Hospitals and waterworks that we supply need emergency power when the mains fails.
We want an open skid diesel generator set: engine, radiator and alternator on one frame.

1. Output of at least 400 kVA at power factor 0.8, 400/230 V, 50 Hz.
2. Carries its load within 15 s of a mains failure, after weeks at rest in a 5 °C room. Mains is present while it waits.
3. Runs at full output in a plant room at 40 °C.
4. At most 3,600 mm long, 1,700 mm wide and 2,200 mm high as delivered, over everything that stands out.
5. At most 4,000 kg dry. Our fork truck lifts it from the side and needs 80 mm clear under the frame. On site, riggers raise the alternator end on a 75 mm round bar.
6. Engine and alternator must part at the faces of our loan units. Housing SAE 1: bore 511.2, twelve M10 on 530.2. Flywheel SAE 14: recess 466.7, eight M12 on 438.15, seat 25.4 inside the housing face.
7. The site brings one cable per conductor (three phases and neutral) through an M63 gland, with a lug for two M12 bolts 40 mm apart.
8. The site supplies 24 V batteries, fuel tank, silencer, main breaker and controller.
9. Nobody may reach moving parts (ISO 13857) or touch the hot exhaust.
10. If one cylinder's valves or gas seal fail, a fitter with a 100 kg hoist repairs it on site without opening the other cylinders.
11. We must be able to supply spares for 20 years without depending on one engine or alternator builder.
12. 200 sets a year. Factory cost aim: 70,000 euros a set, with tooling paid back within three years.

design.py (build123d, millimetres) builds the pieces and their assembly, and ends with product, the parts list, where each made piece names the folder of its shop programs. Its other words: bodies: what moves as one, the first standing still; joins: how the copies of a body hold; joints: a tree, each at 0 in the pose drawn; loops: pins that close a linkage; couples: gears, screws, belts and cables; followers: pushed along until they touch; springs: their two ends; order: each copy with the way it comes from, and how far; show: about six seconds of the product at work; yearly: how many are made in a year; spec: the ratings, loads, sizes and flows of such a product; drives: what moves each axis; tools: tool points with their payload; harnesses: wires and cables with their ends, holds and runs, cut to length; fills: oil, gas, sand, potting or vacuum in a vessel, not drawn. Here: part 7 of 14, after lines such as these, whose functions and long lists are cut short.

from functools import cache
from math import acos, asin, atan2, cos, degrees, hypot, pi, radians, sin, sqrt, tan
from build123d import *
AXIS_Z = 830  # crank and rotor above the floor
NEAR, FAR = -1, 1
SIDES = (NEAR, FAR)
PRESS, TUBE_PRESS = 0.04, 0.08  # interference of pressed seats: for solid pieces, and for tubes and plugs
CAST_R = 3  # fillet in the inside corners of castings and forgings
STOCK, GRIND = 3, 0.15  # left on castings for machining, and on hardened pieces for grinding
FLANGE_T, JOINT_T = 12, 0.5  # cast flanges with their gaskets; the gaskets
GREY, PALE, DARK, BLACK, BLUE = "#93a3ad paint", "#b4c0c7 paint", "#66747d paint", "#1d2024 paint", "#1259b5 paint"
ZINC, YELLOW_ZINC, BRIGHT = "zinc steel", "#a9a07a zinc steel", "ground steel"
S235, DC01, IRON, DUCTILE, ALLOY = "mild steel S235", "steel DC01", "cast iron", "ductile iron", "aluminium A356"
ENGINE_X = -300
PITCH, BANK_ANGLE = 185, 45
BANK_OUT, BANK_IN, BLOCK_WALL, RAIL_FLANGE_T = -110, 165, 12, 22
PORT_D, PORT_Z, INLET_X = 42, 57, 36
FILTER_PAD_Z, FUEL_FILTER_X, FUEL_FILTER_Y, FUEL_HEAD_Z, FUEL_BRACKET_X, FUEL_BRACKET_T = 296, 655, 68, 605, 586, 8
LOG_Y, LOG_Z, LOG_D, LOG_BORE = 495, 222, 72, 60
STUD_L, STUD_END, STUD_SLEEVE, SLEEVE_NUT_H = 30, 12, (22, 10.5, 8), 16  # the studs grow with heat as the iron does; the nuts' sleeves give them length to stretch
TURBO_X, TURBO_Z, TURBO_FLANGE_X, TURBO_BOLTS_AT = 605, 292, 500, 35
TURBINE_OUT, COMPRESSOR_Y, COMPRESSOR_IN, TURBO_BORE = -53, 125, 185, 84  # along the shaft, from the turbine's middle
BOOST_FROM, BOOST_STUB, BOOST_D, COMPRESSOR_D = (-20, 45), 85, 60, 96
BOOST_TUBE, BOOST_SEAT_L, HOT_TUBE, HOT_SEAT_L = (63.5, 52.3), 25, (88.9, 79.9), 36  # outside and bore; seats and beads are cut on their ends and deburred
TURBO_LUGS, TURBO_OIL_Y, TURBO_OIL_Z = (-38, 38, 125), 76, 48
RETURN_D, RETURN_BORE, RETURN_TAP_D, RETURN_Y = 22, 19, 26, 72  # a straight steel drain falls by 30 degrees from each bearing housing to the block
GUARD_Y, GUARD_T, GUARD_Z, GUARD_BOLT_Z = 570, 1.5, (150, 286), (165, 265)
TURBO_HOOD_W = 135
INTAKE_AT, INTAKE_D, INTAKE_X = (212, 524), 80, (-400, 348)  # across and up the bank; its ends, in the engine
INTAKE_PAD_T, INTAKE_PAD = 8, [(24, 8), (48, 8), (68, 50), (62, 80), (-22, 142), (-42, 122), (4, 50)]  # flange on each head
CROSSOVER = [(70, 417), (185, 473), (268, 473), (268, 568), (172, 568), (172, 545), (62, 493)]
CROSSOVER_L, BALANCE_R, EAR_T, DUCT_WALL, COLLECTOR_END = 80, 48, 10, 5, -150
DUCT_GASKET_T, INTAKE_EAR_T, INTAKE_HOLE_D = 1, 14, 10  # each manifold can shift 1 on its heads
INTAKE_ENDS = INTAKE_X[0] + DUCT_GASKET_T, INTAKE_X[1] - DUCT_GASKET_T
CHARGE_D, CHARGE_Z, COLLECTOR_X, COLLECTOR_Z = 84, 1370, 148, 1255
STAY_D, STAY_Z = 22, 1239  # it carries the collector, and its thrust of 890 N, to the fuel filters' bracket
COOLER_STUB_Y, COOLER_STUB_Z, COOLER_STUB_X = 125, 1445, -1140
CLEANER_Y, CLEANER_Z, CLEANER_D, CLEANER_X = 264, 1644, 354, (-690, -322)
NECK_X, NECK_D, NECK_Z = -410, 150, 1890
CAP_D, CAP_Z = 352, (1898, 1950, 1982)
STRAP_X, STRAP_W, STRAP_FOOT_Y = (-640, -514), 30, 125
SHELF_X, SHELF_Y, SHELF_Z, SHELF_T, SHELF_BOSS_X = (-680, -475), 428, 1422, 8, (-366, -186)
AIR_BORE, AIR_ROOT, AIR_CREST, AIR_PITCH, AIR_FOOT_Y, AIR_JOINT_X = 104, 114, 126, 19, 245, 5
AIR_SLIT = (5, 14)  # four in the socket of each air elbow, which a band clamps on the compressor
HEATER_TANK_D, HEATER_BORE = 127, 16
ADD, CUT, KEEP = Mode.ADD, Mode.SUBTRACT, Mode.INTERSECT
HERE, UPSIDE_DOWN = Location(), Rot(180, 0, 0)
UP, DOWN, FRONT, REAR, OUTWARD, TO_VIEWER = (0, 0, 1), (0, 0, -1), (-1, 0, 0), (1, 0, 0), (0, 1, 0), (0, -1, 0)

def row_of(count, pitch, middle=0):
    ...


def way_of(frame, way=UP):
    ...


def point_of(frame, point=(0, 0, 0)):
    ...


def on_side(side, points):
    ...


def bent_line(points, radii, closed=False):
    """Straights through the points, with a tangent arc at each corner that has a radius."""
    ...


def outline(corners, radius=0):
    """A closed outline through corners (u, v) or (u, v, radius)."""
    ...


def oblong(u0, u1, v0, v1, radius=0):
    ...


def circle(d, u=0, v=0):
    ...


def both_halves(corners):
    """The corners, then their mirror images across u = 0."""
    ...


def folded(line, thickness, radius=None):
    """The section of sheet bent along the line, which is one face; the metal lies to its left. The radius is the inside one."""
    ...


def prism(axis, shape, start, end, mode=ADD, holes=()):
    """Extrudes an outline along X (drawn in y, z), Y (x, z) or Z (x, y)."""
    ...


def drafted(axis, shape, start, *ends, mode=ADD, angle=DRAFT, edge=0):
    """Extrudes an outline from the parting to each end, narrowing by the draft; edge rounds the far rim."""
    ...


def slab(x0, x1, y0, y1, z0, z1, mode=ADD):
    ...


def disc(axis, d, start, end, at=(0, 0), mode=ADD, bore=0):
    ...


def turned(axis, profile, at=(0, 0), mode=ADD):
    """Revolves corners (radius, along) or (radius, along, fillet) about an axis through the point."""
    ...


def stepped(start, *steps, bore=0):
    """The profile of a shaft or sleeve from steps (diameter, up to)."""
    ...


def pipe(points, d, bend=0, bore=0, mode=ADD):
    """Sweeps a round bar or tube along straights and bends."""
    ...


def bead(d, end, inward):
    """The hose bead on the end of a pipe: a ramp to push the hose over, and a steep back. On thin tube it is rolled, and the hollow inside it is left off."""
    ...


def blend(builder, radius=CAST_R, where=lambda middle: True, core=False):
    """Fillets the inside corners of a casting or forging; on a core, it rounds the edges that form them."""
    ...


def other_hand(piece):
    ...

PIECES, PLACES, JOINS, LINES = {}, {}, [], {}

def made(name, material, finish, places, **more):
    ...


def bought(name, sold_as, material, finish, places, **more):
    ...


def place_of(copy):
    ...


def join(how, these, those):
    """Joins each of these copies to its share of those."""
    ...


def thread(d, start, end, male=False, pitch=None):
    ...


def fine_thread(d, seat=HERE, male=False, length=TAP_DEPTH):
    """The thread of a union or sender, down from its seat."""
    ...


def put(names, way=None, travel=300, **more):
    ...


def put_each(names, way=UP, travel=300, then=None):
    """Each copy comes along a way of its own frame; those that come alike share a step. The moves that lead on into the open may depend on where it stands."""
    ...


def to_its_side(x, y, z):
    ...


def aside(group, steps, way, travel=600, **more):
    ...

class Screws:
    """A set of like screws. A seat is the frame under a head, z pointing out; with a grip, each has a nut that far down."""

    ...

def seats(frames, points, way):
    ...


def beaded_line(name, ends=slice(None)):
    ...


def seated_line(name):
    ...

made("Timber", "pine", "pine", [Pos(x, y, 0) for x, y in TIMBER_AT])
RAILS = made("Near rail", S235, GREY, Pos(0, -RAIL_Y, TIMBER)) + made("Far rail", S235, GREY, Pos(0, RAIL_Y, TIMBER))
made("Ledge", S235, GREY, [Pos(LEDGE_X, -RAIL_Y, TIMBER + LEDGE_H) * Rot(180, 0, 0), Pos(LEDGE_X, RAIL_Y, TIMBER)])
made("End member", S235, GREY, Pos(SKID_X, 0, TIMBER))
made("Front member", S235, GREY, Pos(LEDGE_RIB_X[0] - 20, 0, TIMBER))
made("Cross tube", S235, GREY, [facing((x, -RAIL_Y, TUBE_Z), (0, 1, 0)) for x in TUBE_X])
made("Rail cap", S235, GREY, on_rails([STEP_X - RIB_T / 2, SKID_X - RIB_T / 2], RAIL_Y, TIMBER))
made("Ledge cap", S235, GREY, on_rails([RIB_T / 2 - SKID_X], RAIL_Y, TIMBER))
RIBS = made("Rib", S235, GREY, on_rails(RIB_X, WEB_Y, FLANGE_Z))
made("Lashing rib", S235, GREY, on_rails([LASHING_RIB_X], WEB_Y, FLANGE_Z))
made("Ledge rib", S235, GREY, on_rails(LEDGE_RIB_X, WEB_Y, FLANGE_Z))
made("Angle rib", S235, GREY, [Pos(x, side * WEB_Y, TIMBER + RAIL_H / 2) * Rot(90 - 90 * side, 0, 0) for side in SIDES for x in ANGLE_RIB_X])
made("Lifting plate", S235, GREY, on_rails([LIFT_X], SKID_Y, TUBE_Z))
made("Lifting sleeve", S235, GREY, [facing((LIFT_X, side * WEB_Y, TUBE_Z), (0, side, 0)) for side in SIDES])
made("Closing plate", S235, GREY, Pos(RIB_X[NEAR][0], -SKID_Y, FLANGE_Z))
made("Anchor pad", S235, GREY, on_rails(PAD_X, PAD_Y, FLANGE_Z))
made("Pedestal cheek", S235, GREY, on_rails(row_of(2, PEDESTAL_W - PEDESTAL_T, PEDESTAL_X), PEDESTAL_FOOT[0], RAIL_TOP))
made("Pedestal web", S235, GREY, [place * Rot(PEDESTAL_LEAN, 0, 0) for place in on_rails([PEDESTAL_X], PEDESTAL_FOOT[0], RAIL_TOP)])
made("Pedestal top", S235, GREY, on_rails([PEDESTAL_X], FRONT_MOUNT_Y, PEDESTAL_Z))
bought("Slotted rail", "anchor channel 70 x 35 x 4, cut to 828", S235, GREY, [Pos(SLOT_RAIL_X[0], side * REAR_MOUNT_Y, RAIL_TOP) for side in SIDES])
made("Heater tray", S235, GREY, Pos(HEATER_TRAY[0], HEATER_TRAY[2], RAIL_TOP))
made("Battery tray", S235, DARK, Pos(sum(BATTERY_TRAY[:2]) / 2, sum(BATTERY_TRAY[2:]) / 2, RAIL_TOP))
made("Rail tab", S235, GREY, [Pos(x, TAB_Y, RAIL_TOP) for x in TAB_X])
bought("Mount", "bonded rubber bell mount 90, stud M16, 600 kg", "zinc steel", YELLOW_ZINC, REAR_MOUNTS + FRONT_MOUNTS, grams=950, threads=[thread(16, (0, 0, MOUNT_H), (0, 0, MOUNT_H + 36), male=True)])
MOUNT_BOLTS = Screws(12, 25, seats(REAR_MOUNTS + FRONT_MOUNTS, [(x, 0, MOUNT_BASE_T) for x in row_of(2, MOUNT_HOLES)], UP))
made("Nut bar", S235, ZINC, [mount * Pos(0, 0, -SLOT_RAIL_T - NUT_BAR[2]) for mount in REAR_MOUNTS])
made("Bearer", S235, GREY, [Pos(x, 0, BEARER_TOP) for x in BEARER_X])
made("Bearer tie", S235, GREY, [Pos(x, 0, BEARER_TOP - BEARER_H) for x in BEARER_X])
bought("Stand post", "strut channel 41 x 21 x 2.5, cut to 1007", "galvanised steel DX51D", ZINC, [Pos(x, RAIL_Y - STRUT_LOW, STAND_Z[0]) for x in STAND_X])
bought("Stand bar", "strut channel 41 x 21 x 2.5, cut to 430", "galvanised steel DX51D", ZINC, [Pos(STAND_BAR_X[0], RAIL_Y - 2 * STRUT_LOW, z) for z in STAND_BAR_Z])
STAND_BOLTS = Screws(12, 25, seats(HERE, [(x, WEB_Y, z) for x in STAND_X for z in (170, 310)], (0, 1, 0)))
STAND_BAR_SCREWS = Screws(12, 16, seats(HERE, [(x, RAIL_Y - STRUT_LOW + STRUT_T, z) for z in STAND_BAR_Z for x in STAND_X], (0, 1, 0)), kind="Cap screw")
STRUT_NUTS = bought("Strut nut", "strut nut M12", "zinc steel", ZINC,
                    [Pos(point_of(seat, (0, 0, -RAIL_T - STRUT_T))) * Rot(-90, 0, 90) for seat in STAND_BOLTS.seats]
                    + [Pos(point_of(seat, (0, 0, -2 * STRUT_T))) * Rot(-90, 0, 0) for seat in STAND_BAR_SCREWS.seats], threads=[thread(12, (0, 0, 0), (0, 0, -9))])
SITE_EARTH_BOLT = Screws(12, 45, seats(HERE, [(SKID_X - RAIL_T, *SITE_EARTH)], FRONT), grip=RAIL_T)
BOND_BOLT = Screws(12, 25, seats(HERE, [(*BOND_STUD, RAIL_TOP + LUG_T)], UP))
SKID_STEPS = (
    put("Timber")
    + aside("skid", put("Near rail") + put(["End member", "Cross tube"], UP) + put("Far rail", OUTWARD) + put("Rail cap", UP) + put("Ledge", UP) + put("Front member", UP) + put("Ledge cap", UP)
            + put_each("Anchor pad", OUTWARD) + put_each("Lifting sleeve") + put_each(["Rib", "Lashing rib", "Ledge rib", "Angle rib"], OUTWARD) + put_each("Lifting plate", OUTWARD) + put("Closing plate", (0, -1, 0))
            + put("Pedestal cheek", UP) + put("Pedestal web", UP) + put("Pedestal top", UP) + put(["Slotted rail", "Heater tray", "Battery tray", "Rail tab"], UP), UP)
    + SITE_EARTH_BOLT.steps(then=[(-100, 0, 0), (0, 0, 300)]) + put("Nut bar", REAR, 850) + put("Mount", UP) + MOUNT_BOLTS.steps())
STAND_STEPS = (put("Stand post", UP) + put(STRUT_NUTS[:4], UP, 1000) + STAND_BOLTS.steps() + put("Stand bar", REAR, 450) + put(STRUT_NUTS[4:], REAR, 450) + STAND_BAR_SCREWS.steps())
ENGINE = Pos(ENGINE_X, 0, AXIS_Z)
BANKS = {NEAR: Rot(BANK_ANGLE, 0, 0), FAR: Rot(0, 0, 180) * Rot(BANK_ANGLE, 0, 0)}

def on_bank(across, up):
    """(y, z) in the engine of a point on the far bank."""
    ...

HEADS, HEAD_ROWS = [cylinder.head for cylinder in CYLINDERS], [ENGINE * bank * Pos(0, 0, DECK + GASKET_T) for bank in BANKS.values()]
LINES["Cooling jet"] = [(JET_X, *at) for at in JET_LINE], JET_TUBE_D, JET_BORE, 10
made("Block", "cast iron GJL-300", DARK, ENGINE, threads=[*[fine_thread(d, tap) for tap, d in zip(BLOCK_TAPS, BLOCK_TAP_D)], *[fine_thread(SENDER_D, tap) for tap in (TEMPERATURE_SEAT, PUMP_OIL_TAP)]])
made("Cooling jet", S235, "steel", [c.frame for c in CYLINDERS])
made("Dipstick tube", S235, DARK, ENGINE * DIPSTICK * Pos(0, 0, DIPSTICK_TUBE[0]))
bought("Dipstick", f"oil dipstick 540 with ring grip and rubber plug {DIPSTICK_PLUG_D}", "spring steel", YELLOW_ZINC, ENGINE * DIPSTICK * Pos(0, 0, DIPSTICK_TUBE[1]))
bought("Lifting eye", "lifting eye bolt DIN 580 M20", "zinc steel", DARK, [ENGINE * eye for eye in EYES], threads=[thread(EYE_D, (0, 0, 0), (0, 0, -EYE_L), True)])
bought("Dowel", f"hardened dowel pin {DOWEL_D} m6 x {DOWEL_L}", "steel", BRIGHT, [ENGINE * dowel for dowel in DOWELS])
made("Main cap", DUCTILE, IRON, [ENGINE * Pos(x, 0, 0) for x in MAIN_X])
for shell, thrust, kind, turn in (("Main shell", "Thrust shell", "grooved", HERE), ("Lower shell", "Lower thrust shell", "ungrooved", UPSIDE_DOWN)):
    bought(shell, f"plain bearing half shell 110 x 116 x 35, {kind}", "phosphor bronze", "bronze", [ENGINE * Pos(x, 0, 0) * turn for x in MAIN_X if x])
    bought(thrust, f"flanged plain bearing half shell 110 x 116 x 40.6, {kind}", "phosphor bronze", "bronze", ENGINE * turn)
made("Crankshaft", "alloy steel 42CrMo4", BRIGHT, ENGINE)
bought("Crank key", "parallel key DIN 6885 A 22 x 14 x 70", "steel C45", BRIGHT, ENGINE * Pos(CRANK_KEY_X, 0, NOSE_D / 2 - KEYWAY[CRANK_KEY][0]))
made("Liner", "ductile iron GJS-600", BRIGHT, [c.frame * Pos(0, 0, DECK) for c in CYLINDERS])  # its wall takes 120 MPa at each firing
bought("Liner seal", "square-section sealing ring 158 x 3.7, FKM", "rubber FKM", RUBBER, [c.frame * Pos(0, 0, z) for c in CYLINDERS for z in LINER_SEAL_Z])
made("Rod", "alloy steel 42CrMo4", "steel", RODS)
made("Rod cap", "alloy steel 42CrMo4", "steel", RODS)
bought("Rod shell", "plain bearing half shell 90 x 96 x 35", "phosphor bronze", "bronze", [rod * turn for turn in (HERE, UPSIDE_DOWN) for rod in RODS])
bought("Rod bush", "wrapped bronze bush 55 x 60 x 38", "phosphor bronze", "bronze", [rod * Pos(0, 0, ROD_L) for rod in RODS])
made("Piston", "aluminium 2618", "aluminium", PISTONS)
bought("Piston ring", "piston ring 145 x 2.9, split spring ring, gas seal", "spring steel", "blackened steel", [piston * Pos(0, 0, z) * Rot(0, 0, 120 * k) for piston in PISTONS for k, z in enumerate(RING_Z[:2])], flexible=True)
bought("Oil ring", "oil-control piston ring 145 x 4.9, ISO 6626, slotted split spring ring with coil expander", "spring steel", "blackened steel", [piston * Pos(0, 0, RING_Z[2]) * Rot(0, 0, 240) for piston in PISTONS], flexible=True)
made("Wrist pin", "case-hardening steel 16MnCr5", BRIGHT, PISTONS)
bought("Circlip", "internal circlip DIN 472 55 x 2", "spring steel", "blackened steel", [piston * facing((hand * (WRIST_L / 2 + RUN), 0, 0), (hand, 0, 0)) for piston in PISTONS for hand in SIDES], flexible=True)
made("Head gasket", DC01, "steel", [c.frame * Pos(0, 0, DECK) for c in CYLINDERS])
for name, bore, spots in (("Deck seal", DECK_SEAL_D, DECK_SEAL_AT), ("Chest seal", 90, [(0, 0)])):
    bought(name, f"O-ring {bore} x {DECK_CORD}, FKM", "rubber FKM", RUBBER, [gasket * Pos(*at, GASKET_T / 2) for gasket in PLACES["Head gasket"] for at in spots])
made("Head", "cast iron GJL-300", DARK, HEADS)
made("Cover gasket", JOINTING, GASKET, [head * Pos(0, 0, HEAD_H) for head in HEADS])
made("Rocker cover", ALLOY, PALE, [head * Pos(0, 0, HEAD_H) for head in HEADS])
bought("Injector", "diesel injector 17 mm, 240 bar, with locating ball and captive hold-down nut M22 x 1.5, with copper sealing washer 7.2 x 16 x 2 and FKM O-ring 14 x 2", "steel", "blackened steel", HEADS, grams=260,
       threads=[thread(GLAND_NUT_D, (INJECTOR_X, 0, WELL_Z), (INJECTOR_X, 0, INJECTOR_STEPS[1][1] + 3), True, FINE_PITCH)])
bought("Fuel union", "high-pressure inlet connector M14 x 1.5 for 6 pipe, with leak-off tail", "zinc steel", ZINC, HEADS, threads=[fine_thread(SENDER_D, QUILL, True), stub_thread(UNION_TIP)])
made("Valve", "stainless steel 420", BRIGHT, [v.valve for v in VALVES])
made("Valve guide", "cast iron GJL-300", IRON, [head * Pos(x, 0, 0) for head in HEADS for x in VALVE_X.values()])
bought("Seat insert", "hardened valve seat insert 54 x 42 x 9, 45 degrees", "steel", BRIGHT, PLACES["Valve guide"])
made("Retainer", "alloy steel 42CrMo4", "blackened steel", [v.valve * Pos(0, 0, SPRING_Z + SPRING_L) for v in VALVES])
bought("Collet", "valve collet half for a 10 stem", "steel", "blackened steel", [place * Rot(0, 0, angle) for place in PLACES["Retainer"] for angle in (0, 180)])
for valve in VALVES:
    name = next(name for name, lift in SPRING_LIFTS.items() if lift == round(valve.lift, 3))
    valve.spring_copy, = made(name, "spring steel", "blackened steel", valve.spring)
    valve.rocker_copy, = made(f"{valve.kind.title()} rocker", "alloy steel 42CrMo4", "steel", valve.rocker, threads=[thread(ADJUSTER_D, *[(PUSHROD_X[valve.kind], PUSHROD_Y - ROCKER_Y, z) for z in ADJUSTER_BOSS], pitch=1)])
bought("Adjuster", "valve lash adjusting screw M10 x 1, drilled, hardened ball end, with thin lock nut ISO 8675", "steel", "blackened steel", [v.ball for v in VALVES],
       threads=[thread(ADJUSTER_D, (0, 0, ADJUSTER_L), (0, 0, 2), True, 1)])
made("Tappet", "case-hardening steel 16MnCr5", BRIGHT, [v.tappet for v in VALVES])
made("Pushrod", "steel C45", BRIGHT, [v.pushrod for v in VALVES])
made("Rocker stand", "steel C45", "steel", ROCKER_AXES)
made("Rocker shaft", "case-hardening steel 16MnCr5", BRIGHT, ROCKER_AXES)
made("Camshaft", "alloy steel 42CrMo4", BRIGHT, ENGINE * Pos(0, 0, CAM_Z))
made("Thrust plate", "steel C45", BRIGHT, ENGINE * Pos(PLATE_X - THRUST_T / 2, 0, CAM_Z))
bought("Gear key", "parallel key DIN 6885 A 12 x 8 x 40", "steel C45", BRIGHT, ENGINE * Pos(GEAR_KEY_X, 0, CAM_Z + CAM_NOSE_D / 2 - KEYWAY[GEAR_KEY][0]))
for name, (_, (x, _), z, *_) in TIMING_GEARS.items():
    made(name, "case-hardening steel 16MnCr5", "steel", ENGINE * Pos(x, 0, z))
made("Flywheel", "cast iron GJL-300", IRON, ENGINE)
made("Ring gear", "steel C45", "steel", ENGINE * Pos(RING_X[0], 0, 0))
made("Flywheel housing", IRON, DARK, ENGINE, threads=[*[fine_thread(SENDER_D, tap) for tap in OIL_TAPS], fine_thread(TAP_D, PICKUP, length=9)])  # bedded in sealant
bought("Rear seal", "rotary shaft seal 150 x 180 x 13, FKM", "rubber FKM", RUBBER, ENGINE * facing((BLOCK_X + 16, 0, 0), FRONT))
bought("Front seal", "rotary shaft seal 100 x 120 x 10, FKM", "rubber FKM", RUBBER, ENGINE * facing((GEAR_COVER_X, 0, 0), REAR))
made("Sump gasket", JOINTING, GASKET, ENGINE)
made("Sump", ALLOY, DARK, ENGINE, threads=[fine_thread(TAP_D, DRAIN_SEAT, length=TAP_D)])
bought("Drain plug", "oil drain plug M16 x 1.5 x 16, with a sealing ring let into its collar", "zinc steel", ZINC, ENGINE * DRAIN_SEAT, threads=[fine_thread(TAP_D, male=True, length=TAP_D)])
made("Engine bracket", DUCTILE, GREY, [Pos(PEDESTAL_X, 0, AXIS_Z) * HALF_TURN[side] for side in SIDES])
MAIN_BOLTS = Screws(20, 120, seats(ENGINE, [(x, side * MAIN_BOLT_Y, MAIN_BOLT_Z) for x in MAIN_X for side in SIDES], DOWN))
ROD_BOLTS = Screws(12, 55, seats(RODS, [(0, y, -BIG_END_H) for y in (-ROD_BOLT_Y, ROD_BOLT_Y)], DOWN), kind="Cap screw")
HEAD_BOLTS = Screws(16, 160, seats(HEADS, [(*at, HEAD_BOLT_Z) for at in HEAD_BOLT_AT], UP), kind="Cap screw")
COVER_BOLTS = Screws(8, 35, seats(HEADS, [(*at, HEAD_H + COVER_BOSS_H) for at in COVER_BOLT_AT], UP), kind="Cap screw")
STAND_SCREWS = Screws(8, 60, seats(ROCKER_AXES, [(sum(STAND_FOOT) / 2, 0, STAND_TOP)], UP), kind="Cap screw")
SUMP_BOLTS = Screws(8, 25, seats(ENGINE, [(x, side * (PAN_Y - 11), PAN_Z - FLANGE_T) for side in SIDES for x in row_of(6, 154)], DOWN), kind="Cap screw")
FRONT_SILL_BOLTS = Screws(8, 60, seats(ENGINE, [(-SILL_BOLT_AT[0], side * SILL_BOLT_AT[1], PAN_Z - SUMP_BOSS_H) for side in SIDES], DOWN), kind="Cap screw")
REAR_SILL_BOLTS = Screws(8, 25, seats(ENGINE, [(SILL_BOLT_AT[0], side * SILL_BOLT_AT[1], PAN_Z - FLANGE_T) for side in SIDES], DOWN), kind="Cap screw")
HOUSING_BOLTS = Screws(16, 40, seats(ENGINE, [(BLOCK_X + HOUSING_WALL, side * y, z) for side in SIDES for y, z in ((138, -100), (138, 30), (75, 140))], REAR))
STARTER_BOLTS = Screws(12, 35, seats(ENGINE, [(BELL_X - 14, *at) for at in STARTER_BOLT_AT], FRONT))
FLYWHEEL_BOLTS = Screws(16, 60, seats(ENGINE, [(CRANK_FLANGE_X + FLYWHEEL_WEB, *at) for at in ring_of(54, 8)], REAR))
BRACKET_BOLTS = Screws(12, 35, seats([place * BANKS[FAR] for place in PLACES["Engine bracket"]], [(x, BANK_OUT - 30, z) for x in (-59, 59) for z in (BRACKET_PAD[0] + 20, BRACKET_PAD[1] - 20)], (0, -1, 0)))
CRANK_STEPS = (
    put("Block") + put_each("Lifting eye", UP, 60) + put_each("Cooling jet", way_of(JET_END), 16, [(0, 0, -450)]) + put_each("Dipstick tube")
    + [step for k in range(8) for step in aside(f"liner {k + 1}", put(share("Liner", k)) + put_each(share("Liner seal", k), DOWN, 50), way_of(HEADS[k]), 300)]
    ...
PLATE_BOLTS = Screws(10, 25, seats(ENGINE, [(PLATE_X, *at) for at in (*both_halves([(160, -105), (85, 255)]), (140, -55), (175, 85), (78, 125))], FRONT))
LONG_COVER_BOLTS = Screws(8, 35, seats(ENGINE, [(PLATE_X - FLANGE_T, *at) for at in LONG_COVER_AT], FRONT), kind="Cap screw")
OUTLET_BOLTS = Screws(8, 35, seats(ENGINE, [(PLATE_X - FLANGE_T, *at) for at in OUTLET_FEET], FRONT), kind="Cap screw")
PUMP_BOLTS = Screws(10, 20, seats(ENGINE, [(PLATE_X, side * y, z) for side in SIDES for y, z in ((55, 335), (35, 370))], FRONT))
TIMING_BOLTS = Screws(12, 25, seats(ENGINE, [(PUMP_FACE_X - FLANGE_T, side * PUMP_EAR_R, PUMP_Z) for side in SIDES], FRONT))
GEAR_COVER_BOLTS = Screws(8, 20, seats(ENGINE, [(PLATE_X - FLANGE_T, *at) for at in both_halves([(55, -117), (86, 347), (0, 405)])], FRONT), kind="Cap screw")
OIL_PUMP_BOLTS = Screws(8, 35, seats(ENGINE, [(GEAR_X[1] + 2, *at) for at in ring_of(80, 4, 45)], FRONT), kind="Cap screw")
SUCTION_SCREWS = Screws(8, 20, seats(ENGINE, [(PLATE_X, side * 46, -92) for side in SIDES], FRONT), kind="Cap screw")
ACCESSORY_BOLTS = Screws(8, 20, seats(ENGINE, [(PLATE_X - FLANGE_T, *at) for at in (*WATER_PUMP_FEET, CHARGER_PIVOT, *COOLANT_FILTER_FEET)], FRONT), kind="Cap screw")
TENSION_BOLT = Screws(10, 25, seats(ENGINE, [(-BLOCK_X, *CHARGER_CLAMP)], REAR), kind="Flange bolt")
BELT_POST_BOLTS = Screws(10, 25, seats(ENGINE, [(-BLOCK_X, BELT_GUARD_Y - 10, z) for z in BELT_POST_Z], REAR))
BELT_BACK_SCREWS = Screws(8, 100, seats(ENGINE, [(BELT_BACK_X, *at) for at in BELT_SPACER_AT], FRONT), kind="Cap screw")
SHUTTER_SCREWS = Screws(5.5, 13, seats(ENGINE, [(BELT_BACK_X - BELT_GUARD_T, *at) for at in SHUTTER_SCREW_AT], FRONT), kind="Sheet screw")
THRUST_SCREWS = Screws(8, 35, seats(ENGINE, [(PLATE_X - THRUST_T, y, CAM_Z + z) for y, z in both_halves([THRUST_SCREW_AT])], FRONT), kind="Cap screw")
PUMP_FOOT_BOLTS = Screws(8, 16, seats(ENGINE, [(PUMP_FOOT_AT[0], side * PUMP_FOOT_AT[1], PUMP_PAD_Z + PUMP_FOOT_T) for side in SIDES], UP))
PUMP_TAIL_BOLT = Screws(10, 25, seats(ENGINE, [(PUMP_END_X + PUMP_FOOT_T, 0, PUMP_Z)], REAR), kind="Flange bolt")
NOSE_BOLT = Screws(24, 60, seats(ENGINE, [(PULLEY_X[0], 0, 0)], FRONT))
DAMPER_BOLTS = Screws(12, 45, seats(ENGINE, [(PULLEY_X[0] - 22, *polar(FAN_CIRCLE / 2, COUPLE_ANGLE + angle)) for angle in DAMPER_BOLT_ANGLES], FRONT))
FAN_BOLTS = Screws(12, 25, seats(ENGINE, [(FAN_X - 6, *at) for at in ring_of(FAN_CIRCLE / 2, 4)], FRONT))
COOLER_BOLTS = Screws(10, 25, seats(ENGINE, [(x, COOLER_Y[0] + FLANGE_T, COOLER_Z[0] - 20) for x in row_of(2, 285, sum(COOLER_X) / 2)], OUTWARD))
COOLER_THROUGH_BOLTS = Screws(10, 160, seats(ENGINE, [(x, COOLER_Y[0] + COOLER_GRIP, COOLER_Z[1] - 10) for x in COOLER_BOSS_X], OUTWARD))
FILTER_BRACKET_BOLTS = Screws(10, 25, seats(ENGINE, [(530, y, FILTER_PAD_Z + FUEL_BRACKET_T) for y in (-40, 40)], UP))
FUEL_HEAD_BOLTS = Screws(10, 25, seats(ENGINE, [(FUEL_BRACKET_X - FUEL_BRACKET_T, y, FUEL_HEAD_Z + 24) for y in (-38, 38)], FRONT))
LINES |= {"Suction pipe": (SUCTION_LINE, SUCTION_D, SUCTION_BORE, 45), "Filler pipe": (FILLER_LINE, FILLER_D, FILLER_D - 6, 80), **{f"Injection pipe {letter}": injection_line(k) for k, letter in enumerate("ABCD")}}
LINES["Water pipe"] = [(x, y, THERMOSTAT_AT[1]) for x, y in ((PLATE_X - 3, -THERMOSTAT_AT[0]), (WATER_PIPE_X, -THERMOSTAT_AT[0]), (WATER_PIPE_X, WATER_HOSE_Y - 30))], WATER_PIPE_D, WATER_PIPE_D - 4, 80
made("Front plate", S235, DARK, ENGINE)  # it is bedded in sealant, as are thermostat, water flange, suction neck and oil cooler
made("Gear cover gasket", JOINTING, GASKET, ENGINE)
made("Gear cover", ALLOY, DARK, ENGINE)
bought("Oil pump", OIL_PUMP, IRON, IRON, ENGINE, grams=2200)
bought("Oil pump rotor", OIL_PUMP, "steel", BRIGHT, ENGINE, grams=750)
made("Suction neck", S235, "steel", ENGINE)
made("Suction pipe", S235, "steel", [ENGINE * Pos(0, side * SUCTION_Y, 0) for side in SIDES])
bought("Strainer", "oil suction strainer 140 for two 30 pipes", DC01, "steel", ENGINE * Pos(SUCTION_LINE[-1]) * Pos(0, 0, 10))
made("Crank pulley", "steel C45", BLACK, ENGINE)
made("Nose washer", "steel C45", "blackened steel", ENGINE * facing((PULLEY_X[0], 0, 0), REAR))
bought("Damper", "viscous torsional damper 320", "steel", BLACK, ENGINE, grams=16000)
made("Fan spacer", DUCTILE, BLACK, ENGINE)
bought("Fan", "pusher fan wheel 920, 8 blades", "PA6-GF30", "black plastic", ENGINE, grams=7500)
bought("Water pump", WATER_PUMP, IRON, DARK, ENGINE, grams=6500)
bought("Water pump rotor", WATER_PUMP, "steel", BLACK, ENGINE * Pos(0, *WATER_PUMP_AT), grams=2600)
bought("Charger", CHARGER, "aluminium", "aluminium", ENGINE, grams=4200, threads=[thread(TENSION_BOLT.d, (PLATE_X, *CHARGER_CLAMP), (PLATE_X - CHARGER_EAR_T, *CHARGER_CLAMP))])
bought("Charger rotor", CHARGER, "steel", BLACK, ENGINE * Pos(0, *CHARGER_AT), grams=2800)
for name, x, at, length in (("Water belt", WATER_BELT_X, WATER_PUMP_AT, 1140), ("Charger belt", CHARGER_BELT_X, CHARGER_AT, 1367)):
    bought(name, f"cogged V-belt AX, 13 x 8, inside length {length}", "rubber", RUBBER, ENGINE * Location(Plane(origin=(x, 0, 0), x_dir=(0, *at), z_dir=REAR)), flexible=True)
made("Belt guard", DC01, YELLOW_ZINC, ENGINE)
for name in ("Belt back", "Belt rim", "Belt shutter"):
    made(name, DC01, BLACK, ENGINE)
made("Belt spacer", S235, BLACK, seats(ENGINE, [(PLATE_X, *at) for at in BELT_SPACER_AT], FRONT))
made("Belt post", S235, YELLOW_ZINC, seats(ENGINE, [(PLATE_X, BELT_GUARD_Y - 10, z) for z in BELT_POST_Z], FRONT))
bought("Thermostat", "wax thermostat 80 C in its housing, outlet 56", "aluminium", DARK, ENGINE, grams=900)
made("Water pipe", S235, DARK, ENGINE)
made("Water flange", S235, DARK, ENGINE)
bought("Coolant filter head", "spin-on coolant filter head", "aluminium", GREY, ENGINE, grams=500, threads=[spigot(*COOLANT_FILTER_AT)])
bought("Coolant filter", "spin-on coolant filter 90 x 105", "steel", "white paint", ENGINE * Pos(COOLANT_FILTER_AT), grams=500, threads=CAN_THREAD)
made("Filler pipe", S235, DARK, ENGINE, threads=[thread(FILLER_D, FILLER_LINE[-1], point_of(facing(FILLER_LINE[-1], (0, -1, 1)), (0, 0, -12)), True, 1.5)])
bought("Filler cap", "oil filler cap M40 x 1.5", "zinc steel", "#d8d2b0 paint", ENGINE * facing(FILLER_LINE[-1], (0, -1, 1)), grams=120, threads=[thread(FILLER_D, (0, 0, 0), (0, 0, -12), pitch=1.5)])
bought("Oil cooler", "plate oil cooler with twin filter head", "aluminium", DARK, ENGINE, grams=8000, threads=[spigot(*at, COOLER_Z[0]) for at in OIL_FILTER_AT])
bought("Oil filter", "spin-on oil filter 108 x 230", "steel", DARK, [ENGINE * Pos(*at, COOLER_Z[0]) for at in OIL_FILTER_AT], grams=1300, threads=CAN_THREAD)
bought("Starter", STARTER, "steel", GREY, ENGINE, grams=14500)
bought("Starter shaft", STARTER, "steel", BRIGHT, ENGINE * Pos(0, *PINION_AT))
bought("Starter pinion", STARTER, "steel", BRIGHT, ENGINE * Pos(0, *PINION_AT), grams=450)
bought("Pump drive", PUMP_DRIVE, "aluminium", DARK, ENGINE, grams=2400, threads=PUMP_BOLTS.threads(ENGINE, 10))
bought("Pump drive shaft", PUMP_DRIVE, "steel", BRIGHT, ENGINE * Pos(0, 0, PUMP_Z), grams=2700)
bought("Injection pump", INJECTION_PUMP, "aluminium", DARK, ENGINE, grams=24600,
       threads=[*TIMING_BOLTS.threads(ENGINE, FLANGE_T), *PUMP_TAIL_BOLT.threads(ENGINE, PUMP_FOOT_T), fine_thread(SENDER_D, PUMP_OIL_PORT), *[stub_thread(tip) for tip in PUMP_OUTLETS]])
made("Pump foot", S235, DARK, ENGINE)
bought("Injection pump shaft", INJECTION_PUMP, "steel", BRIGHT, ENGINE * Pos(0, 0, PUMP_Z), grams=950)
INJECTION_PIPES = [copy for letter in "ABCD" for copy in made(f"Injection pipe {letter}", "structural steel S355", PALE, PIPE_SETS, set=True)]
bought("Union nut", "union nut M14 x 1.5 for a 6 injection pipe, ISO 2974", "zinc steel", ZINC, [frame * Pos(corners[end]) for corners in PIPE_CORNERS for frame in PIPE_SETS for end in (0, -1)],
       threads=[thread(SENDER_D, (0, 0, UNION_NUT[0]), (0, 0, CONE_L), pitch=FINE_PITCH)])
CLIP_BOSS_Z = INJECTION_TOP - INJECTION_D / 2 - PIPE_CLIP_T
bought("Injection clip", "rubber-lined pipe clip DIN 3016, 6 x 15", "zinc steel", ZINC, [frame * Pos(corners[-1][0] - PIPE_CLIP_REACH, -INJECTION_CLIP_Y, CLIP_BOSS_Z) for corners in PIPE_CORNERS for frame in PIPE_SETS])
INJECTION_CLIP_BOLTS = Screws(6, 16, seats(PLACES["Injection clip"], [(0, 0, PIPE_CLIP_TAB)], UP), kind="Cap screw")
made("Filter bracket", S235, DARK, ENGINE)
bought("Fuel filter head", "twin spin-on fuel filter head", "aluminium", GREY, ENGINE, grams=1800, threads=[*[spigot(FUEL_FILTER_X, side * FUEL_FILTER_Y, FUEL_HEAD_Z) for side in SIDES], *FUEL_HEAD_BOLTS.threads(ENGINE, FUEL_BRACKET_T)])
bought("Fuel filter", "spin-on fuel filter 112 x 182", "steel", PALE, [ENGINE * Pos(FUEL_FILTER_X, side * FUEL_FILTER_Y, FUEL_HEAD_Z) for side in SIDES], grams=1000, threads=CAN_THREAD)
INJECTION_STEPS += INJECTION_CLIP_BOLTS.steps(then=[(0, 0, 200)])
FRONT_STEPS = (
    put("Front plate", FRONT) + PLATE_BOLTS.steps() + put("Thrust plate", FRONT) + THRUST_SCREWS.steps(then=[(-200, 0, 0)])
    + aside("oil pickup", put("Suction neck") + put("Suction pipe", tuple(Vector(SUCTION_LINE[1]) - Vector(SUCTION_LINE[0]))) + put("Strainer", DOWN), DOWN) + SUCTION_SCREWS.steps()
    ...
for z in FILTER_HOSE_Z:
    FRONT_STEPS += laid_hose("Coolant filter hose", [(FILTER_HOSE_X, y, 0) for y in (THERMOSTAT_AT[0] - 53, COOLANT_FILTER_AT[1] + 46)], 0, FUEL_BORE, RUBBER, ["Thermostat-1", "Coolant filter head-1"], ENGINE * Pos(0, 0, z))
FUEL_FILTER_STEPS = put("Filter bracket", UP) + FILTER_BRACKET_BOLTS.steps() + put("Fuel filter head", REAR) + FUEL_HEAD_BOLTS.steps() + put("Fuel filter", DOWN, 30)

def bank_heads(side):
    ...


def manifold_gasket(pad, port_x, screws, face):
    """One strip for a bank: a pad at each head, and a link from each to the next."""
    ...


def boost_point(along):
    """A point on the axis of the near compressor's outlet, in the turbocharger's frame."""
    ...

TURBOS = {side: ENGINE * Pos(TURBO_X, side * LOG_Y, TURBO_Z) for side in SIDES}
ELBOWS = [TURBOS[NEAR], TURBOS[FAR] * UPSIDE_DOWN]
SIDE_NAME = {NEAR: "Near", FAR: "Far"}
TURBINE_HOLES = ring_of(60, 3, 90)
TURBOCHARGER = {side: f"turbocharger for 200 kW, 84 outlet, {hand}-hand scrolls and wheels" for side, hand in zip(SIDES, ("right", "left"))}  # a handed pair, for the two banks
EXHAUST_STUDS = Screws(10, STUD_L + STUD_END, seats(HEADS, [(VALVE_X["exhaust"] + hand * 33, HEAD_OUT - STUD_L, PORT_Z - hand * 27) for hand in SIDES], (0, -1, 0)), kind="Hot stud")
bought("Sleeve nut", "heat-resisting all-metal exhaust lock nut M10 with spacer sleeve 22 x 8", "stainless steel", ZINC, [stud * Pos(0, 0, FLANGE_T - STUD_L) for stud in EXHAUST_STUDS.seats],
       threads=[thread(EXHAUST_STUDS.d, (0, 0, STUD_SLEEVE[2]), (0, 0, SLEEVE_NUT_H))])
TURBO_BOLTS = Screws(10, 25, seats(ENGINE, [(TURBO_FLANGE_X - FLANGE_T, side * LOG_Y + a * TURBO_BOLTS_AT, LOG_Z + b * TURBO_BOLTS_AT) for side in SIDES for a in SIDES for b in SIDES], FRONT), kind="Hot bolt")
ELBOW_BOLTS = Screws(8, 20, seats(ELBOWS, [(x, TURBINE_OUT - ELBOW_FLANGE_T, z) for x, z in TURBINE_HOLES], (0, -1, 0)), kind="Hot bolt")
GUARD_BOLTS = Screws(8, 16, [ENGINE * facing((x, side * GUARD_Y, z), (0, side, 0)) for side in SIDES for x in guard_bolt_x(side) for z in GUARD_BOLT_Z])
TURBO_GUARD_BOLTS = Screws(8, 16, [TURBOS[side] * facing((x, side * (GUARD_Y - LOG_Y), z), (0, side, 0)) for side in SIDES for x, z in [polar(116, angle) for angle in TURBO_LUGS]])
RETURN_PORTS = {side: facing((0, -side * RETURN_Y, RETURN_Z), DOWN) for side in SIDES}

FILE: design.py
for k, side in enumerate(SIDES):
    made(f"{SIDE_NAME[side]} exhaust", DUCTILE, "#4a4644 paint", ENGINE)
    bought(f"{SIDE_NAME[side]} turbo", TURBOCHARGER[side], IRON, "#77797a paint", TURBOS[side], grams=15000,
           threads=[*TURBO_BOLTS.threads(TURBOS[side], 12, slice(4 * k, 4 * k + 4)), *TURBO_GUARD_BOLTS.threads(TURBOS[side], GUARD_T, slice(3 * k, 3 * k + 3)), fine_thread(RETURN_TAP_D, RETURN_PORTS[side]),
                    *[thread(8, (x, -side * (TURBINE_OUT + JOINT_T), -side * z), (x, -side * (TURBINE_OUT + 14), -side * z)) for x, z in TURBINE_HOLES], thread(14, (0, -side * TURBO_OIL_Y, TURBO_OIL_Z), (0, -side * TURBO_OIL_Y, TURBO_OIL_Z - 14), pitch=1.5)])
    for end in ("front", "rear"):
        made(f"{SIDE_NAME[side]} {end} guard", DC01, PALE, ENGINE)
    made(f"{SIDE_NAME[side]} turbo guard", DC01, PALE, TURBOS[side] * Pos(0, side * (GUARD_Y - LOG_Y - GUARD_T / 2), 0))
    made("Turbo hood", DC01, PALE, TURBOS[side] * Pos(0, side * (GUARD_Y - LOG_Y - GUARD_T - TURBO_HOOD_W / 2), 0))
made("Exhaust gasket", "stainless steel 304", "steel", HEAD_ROWS)
for name, side in zip(("Turbo rotor", "Far turbo rotor"), SIDES):
    bought(name, TURBOCHARGER[side], "steel", BRIGHT, TURBOS[side], grams=800)
made("Exhaust elbow", DUCTILE, "#85878a paint", [frame * Pos(0, TURBINE_OUT, 0) for frame in ELBOWS])
made("Turbo gasket", "stainless steel 304", "steel", seats(ENGINE, [(TURBO_FLANGE_X, side * LOG_Y, LOG_Z) for side in SIDES], REAR))

made("Elbow gasket", "stainless steel 304", "steel", PLACES["Exhaust elbow"])
join("weld", ["Near turbo guard", "Far turbo guard"], "Turbo hood")


def round_the_log(x, y, z):
    return [(0, y / 2, abs(y) / 2)] if z > AXIS_Z + 270 else [(0, -y / 25, -abs(y) / 25), (0, 0, -110), *to_its_side(x, y, z)]


EXHAUST_STEPS = put_each(EXHAUST_STUDS.names, UP, 20, to_its_side) + put_each("Exhaust gasket", TO_VIEWER, STUD_L + 2, to_its_side)
EXHAUST_STEPS += [step for side in SIDES for step in put(f"{SIDE_NAME[side]} exhaust", path=[way_of(BANKS[side], (0, -STUD_L - 2, 0)), (0, side * 300, 0)])]
EXHAUST_STEPS += put_each("Sleeve nut", UP, STUD_L - FLANGE_T + 0.5, round_the_log)
TURBO_FITTING_STEPS = TURBO_BOLTS.steps(then=lambda x, y, z: [(0, 0, 2 * (z - AXIS_Z - LOG_Z)), *to_its_side(x, y, z)]) + put_each("Elbow gasket", TO_VIEWER) + put_each("Exhaust elbow", TO_VIEWER) + ELBOW_BOLTS.steps(then=lambda x, y, z: [(x - ENGINE_X - TURBO_X, 0, z - AXIS_Z - TURBO_Z), *to_its_side(x, y, z)])
GUARD_STEPS = [step for k, side in enumerate(SIDES) for step in put([f"{SIDE_NAME[side]} {end} guard" for end in ("front", "rear")], (0, side, 0))
               + aside(f"turbo guard {k + 1}", put(f"{SIDE_NAME[side]} turbo guard") + put([f"Turbo hood-{k + 1}"], (0, -side, 0)), (0, side, 0))] + GUARD_BOLTS.steps() + TURBO_GUARD_BOLTS.steps()


# ---------------------------------------------------------------- Intake and charge air

def eared_outline():
    rim = (Face(circle(INTAKE_D + 6)) + Face(oblong(-62, 62, -11, 11, 11))).face()
    return rim.fillet_2d(2 * CAST_R, rim.vertices().sort_by_distance((0, 0, 0))[:4]).outer_wire()


def flange_frame(side, x=0):
    return Pos(x, side * INTAKE_Y, INTAKE_Z) * Rot(side * BANK_ANGLE, 0, 0)


def eared_flange(side, start, end):
    with Locations(flange_frame(side)):
        prism("X", eared_outline(), start, end)


def make_duct_gasket():
    with BuildPart() as gasket:
        prism("X", eared_outline(), 0, DUCT_GASKET_T, holes=[circle(INTAKE_D - 10)])
        CROSSOVER_BOLTS.clear(gasket, place_of("Duct gasket-1"))
    return gasket.part


def clip_bosses(side):
    """Where the injection pipes' clips stand on a manifold."""
    return [point_of(ENGINE.inverse() * clip)[:2] for clip in PLACES["Injection clip"][side > 0::2]]


def intake_body(side, stock=0):
    axis, (front, rear) = (side * INTAKE_Y, INTAKE_Z), INTAKE_ENDS
    with BuildPart() as body:
        disc("X", INTAKE_D, front, rear, axis)
        eared_flange(side, front - stock, front + INTAKE_EAR_T)
        eared_flange(side, rear - INTAKE_EAR_T, rear + stock)
        with Locations(*[(x, axis[0]) for x in SHELF_BOSS_X]):
            drafted("Z", circle(30), INTAKE_Z, SHELF_Z - AXIS_Z + stock)
        with Locations(*clip_bosses(side)):
            drafted("Z", circle(18), INTAKE_Z, CLIP_BOSS_Z + stock)
        blend(body, 2.5)
        with Locations(*bank_heads(side)):
            prism("Y", outline(INTAKE_PAD, 10), BANK_IN + JOINT_T - stock, BANK_IN + INTAKE_PAD_T)
            disc("Y", PORT_D + 10, BANK_IN + INTAKE_PAD_T, INTAKE_AT[0] - 1, (INLET_X, PORT_Z))
    return body.part


def intake_core(side, beyond=0):
    with BuildPart() as core:
        disc("X", INTAKE_D - 10, INTAKE_X[0] - beyond, INTAKE_X[1] + beyond, (side * INTAKE_Y, INTAKE_Z))
        with Locations(*bank_heads(side)):
            disc("Y", PORT_D, BANK_IN - STOCK - 1, INTAKE_AT[0] - 6, (INLET_X, PORT_Z))
    return core.part


def intake_manifold(side):
    body, core = intake_body(side), intake_core(side)
    with BuildPart() as manifold:
        add(body)
        add(core, mode=CUT)
        INTAKE_BOLTS.holes(manifold, ENGINE, stepped(-INTAKE_PAD_T, (INTAKE_HOLE_D, 0)))
        for screws in (CROSSOVER_BOLTS, BALANCE_BOLTS):
            screws.tap(manifold, ENGINE)
        for screws in (SHELF_BOLTS, INJECTION_CLIP_BOLTS):
            screws.blind(manifold, ENGINE)
    return manifold.part


def make_intake_gasket():
    return manifold_gasket(outline(INTAKE_PAD, 10), INLET_X, INTAKE_BOLTS, BANK_IN)


def make_near_intake():
    return intake_manifold(NEAR)


def make_far_intake():
    return intake_manifold(FAR)


def balance_line(beyond=0):
    return [(INTAKE_X[1] + x, y, INTAKE_Z) for y, x in both_halves([(INTAKE_Y, -beyond), (INTAKE_Y, 77)])]


def balance_body(stock=0):
    with BuildPart() as body:
        pipe(balance_line(), INTAKE_D, BALANCE_R)
        for side in SIDES:
            eared_flange(side, INTAKE_X[1] - stock, INTAKE_X[1] + EAR_T)
        blend(body, 2.5)
    return body.part


def make_balance_pipe():
    body = balance_body()
    with BuildPart() as bend:
        add(body)
        pipe(balance_line(1), INTAKE_D - 10, BALANCE_R, mode=CUT)
        BALANCE_BOLTS.clear(bend, ENGINE)
    return bend.part


def crossover_body(stock=0):
    front = INTAKE_X[0] - CROSSOVER_L
    with BuildPart() as body:
        drafted("X", outline(both_halves(CROSSOVER), 12), INTAKE_X[0] + STOCK, front, edge=4)
        split(bisect_by=Plane.YZ.offset(INTAKE_X[0] + stock), keep=Keep.BOTTOM)
        disc("X", CHARGE_D, front - 40, front, (INTAKE_Y, INTAKE_Z))
        bead(CHARGE_D, (front - 40, INTAKE_Y, INTAKE_Z), REAR)
    return body.part


def crossover_core(beyond=0):
    front, rear = INTAKE_X[0] - CROSSOVER_L, INTAKE_X[0]
    with BuildPart() as core:
        drafted("X", outline(both_halves(CROSSOVER), 12).offset_2d(-5), rear - 6, front + 5)
        blend(core, core=True)
        with Locations(*[(0, *at) for at in INTAKE_END_BOLTS]):
            disc("X", 22, front, rear, mode=CUT)
        disc("X", INTAKE_D - 6, front - 40 - beyond, front + 5 + CAST_R, (INTAKE_Y, INTAKE_Z))
        with Locations(*[(0, side * INTAKE_Y, INTAKE_Z) for side in SIDES]):
            disc("X", INTAKE_D - 10, rear - 6, rear + beyond)
    return core.part


def make_crossover():
    body, core = crossover_body(), crossover_core()
    with BuildPart() as duct:
        add(body)
        add(core, mode=CUT)
        CROSSOVER_BOLTS.clear(duct, ENGINE)
    return duct.part


def make_near_boost_pipe():
    return seated_line("Near boost pipe")


def make_far_boost_pipe():
    return seated_line("Far boost pipe")


def collector_body(wall=0, beyond=0):
    """The outside, or inset by the wall, the inside."""
    with BuildPart() as body:
        turned("X", [(0, COLLECTOR_X - 45), (CHARGE_D / 2 - wall, COLLECTOR_X - 45), (CHARGE_D / 2 - wall, COLLECTOR_X + 46 - wall, 10 - wall), (0, COLLECTOR_X + 46 - wall)], (0, COLLECTOR_Z))
        disc("Y", BOOST_D - 2 * wall, -90 - beyond, 90 + beyond, (COLLECTOR_X, COLLECTOR_Z))
        if not wall:
            disc("X", STAY_D, COLLECTOR_X, ENGINE_X + FUEL_BRACKET_X - FUEL_BRACKET_T, (0, STAY_Z))
            blend(body)
        pipe([(COLLECTOR_END - beyond, 0, CHARGE_Z), (-50, 0, CHARGE_Z), (25, 0, COLLECTOR_Z), (COLLECTOR_X - 45, 0, COLLECTOR_Z)], CHARGE_D - 2 * wall, 70)
        if not wall:
            bead(CHARGE_D, (COLLECTOR_END, 0, CHARGE_Z), REAR)
            for side in SIDES:
                bead(BOOST_D, (COLLECTOR_X, side * 90, COLLECTOR_Z), (0, -side, 0))
    return body.part


def make_collector():
    body, core = collector_body(), collector_body(DUCT_WALL)
    with BuildPart() as tee:
        add(body)
        add(core, mode=CUT)
        STAY_BOLT.blind(tee, HERE)
    return tee.part


def make_hot_charge_pipe():
    return seated_line("Hot charge pipe")


def make_cold_charge_pipe():
    return beaded_line("Cold charge pipe")


def make_shelf():
    with BuildPart() as shelf:
        prism("Z", oblong(*SHELF_X, -SHELF_Y, SHELF_Y, 10), 0, SHELF_T)
        SHELF_BOLTS.clear(shelf, place_of("Shelf-1"))
        STRAP_BOLTS.tap(shelf, place_of("Shelf-1"))
    return shelf.part


def make_air_cleaner():
    radius, (front, rear) = CLEANER_D / 2, CLEANER_X
    with BuildPart() as drum:
        turned("X", [(0, front), (radius, front), (radius, rear - 6, 8), (122, rear - 6), (116, rear), (92, rear), (88, rear + 10), (NECK_D / 2, rear + 10), (NECK_D / 2, rear + 62), (0, rear + 62)])
        disc("Z", NECK_D, 0, NECK_Z - CLEANER_Z, (NECK_X, 0))
        turned("X", stepped(front, (CLEANER_D - 4, rear - 12), (NECK_D - 4, rear + 62)), mode=CUT)
        disc("Z", NECK_D - 4, 0, NECK_Z - CLEANER_Z, (NECK_X, 0), CUT)
    return drum.part


def make_cleaner_lid():
    radius, front = CLEANER_D / 2, CLEANER_X[0]
    with BuildPart() as lid:
        turned("X", [(0, front - 26), (radius - 10, front - 26, 12), (radius, front - 6), (radius + 8, front - 4), (radius + 8, front + 12), (radius, front + 14), (radius, front), (radius - 6, front), (radius - 16, front - 20), (0, front - 20)])
    return lid.part


def make_air_element():
    with BuildPart() as element:
        disc("X", 280, CLEANER_X[0] - 20, CLEANER_X[1] - 12, bore=170)  # pleats
    return element.part


def make_rain_cap():
    radius, neck, (rim, shoulder, crown) = CAP_D / 2, NECK_D / 2, [z - NECK_Z for z in CAP_Z]
    with BuildPart() as cap:
        turned("Z", [(0, crown), (70, crown, 300), (radius - 6, shoulder, 14), (radius - 3, rim + 8), (radius, rim + 6), (radius, rim), (radius - 5, rim), (radius - 9, shoulder - 10), (radius - 16, shoulder - 1), (70, crown - 7), (0, crown - 3)])
        turned("Z", [(neck, -36), (neck + 3, -36), (neck + 3, 4), (118, 26), (117, 29), (neck - 2, 6), (neck - 2, 0), (neck, 0)])
        with PolarLocations(0, 6):
            prism("Y", [(100, 18), (116, 27), (116, crown - 17), (100, crown - 12.5)], -1.5, 1.5)
    return cap.part


def make_cleaner_strap():
    radius, foot = CLEANER_D / 2, SHELF_Z + SHELF_T - CLEANER_Z
    with BuildPart() as strap:
        disc("X", CLEANER_D + 4, -STRAP_W / 2, STRAP_W / 2)
        for side in SIDES:
            prism("X", [(side * y, z, r) for y, z, r in folded([(STRAP_FOOT_Y, -110), (STRAP_FOOT_Y, foot), (STRAP_FOOT_Y + 36, foot)], 3)], -STRAP_W / 2, STRAP_W / 2)
        for z in (-14, 14):  # buckle
            disc("X", 16, -STRAP_W / 2 - 3, STRAP_W / 2 + 3, (radius + 8, z))
        disc("Z", 8, -38, 28, (0, radius + 9))
        disc("X", CLEANER_D, -STRAP_W, STRAP_W, mode=CUT)
        STRAP_BOLTS.clear(strap, place_of("Cleaner strap-1"))
    return strap.part

def make_air_reducer():
    start, end = CLEANER_X[1] + 22, AIR_JOINT_X - 10
    with BuildPart() as reducer:
        turned("X", [(0, start), (NECK_D / 2 + 3, start), (NECK_D / 2 + 3, start + 22), (NECK_D / 2 + 6, start + 25), (NECK_D / 2 + 6, start + 50, 20), (69, start + 85, 40), (AIR_CREST / 2, end - 40), (AIR_CREST / 2, end), (0, end)])
        turned("Z", stepped(60, (14, 96), (30, 122), (18, 130)), (start + 36, 0))  # restriction indicator
        turned("X", [(0, start), (NECK_D / 2, start), (NECK_D / 2, start + 46), (62, start + 85), (AIR_BORE / 2, end - 40), (AIR_BORE / 2, end), (0, end)], mode=CUT)
    return reducer.part


def make_air_joint():
    with BuildPart() as joint:
        turned("X", stepped(-45, (AIR_BORE, -10), (AIR_CREST - 6, 10), (AIR_BORE, 42), bore=AIR_BORE - 4))
        disc("Z", HEATER_BORE, -92, -56)  # breather's tail
        disc("Z", HEATER_BORE - 3, -92, 0, mode=CUT)
    return joint.part


@cache
def make_near_air_hose():
    x, foot = ENGINE_X + TURBO_X, AXIS_Z + TURBO_Z + AIR_ELBOW_R
    path = bent_line([(AIR_JOINT_X + 10, -CLEANER_Y, CLEANER_Z), (x + 72, -CLEANER_Y, CLEANER_Z), (x, -AIR_FOOT_Y, foot + 58), (x, -AIR_FOOT_Y, foot)], [0, 235, 200, 0])
    ribs = int((path.length - 56) / AIR_PITCH)
    rings = [(0, AIR_ROOT), *[(s + step * AIR_PITCH, d) for s in row_of(ribs, AIR_PITCH, path.length / 2) for step, d in ((-0.5, AIR_ROOT), (-0.2, AIR_CREST), (0.2, AIR_CREST))], ((path.length + ribs * AIR_PITCH) / 2, AIR_ROOT), (path.length, AIR_ROOT)]

    def section(along, d):
        heading = path % (along / path.length)
        return Plane(origin=path @ (along / path.length), x_dir=heading.cross(Vector(OUTWARD)), z_dir=heading).location * circle(d)

    with BuildPart() as hose:
        add(Solid.make_loft([section(*ring) for ring in rings], ruled=True))
        sweep(Face(section(0, AIR_BORE)), path, mode=CUT)
    return hose.part


def make_far_air_hose():
    return other_hand(make_near_air_hose())


def make_air_elbow():
    points, d, bore, bend = LINES["Air elbow"]
    with BuildPart() as elbow:
        pipe(points, d, bend, bore)
        disc("Y", COMPRESSOR_D - PRESS, points[0][1], -COMPRESSOR_IN, mode=CUT)
        with Locations(*[Rot(0, angle, 0) for angle in (45, 135)]):
            slab(-d, d, points[0][1] - AIR_SLIT[1], points[0][1], -AIR_SLIT[0] / 2, AIR_SLIT[0] / 2, CUT)
    return elbow.part


AIR_ELBOW_R = 54
INTAKE_Y, INTAKE_Z = on_bank(*INTAKE_AT)
INTAKE_END_BOLTS = [(side * (INTAKE_Y + hand * 36), INTAKE_Z + hand * 36) for side in SIDES for hand in SIDES]
CROSSOVER_INLET = point_of(ENGINE, (INTAKE_X[0] - CROSSOVER_L - 40, INTAKE_Y, INTAKE_Z))
CLEANERS = [Pos(0, side * CLEANER_Y, CLEANER_Z) for side in SIDES]
BOOST_END = point_of(TURBOS[NEAR], boost_point(BOOST_STUB + 6))
BOOST_LINE = [BOOST_END, (COLLECTOR_X, BOOST_END[1], BOOST_END[2] + BOOST_END[0] - COLLECTOR_X), (COLLECTOR_X, -165, COLLECTOR_Z), (COLLECTOR_X, -96, COLLECTOR_Z)]
BOOST_FRAME = Rot(0, -45, 0)
LINES |= {f"{SIDE_NAME[side]} boost pipe": ([point_of(BOOST_FRAME.inverse(), at) for at in on_side(-side, BOOST_LINE)], *BOOST_TUBE, 66) for side in SIDES}
HOSE_SEATS = {"Near boost pipe": (BOOST_D, BOOST_SEAT_L), "Far boost pipe": (BOOST_D, BOOST_SEAT_L), "Hot charge pipe": (CHARGE_D, HOT_SEAT_L)}
LINES["Hot charge pipe"] = [(COLLECTOR_END - 6, 0, CHARGE_Z), (-690, 0, CHARGE_Z), (-985, -COOLER_STUB_Y, COOLER_STUB_Z), (COOLER_STUB_X + 60, -COOLER_STUB_Y, COOLER_STUB_Z)], *HOT_TUBE, 150
COLD_RUN = Vector(COOLER_STUB_X + 60, COOLER_STUB_Y, COOLER_STUB_Z) - CROSSOVER_INLET
LINES["Cold charge pipe"] = [(6, 0, 0), (80, 0, 0), *[(x, hypot(COLD_RUN.Y, COLD_RUN.Z), 0) for x in (175, -COLD_RUN.X)]], CHARGE_D, CHARGE_D - 9, 85
LINES["Air elbow"] = [(0, 22 - COMPRESSOR_IN, 0), *[(0, AIR_FOOT_Y - LOG_Y, z) for z in (0, AIR_ELBOW_R + 32)]], AIR_BORE, COMPRESSOR_D - 4, AIR_ELBOW_R
AIR_CLEANER = "drum air cleaner 354, 18 m3/min, with paper element"
INTAKE_BOLTS = Screws(8, 20, seats(HEADS, [(INLET_X, BANK_IN + INTAKE_PAD_T, 20), (-26, BANK_IN + INTAKE_PAD_T, 125)], OUTWARD), kind="Cap screw")
CROSSOVER_BOLTS = Screws(8, 100, seats(ENGINE, [(INTAKE_X[0] - CROSSOVER_L, *at) for at in INTAKE_END_BOLTS], FRONT), kind="Cap screw")
BALANCE_BOLTS = Screws(8, 25, seats(ENGINE, [(INTAKE_X[1] + EAR_T, *at) for at in INTAKE_END_BOLTS], REAR), kind="Cap screw")
STAY_BOLT = Screws(10, 25, seats(HERE, [(ENGINE_X + FUEL_BRACKET_X, 0, STAY_Z)], REAR))
SHELF_BOLTS = Screws(10, 25, seats(HERE, [(ENGINE_X + x, side * INTAKE_Y, SHELF_Z + SHELF_T) for x in SHELF_BOSS_X for side in SIDES], UP))
for name in ("Near intake", "Far intake", "Balance pipe", "Crossover"):
    made(name, ALLOY, PALE, ENGINE)
for name in ("Near boost pipe", "Far boost pipe"):
    made(name, "stainless steel 304", PALE, BOOST_FRAME)
made("Hot charge pipe", S235, PALE, HERE)
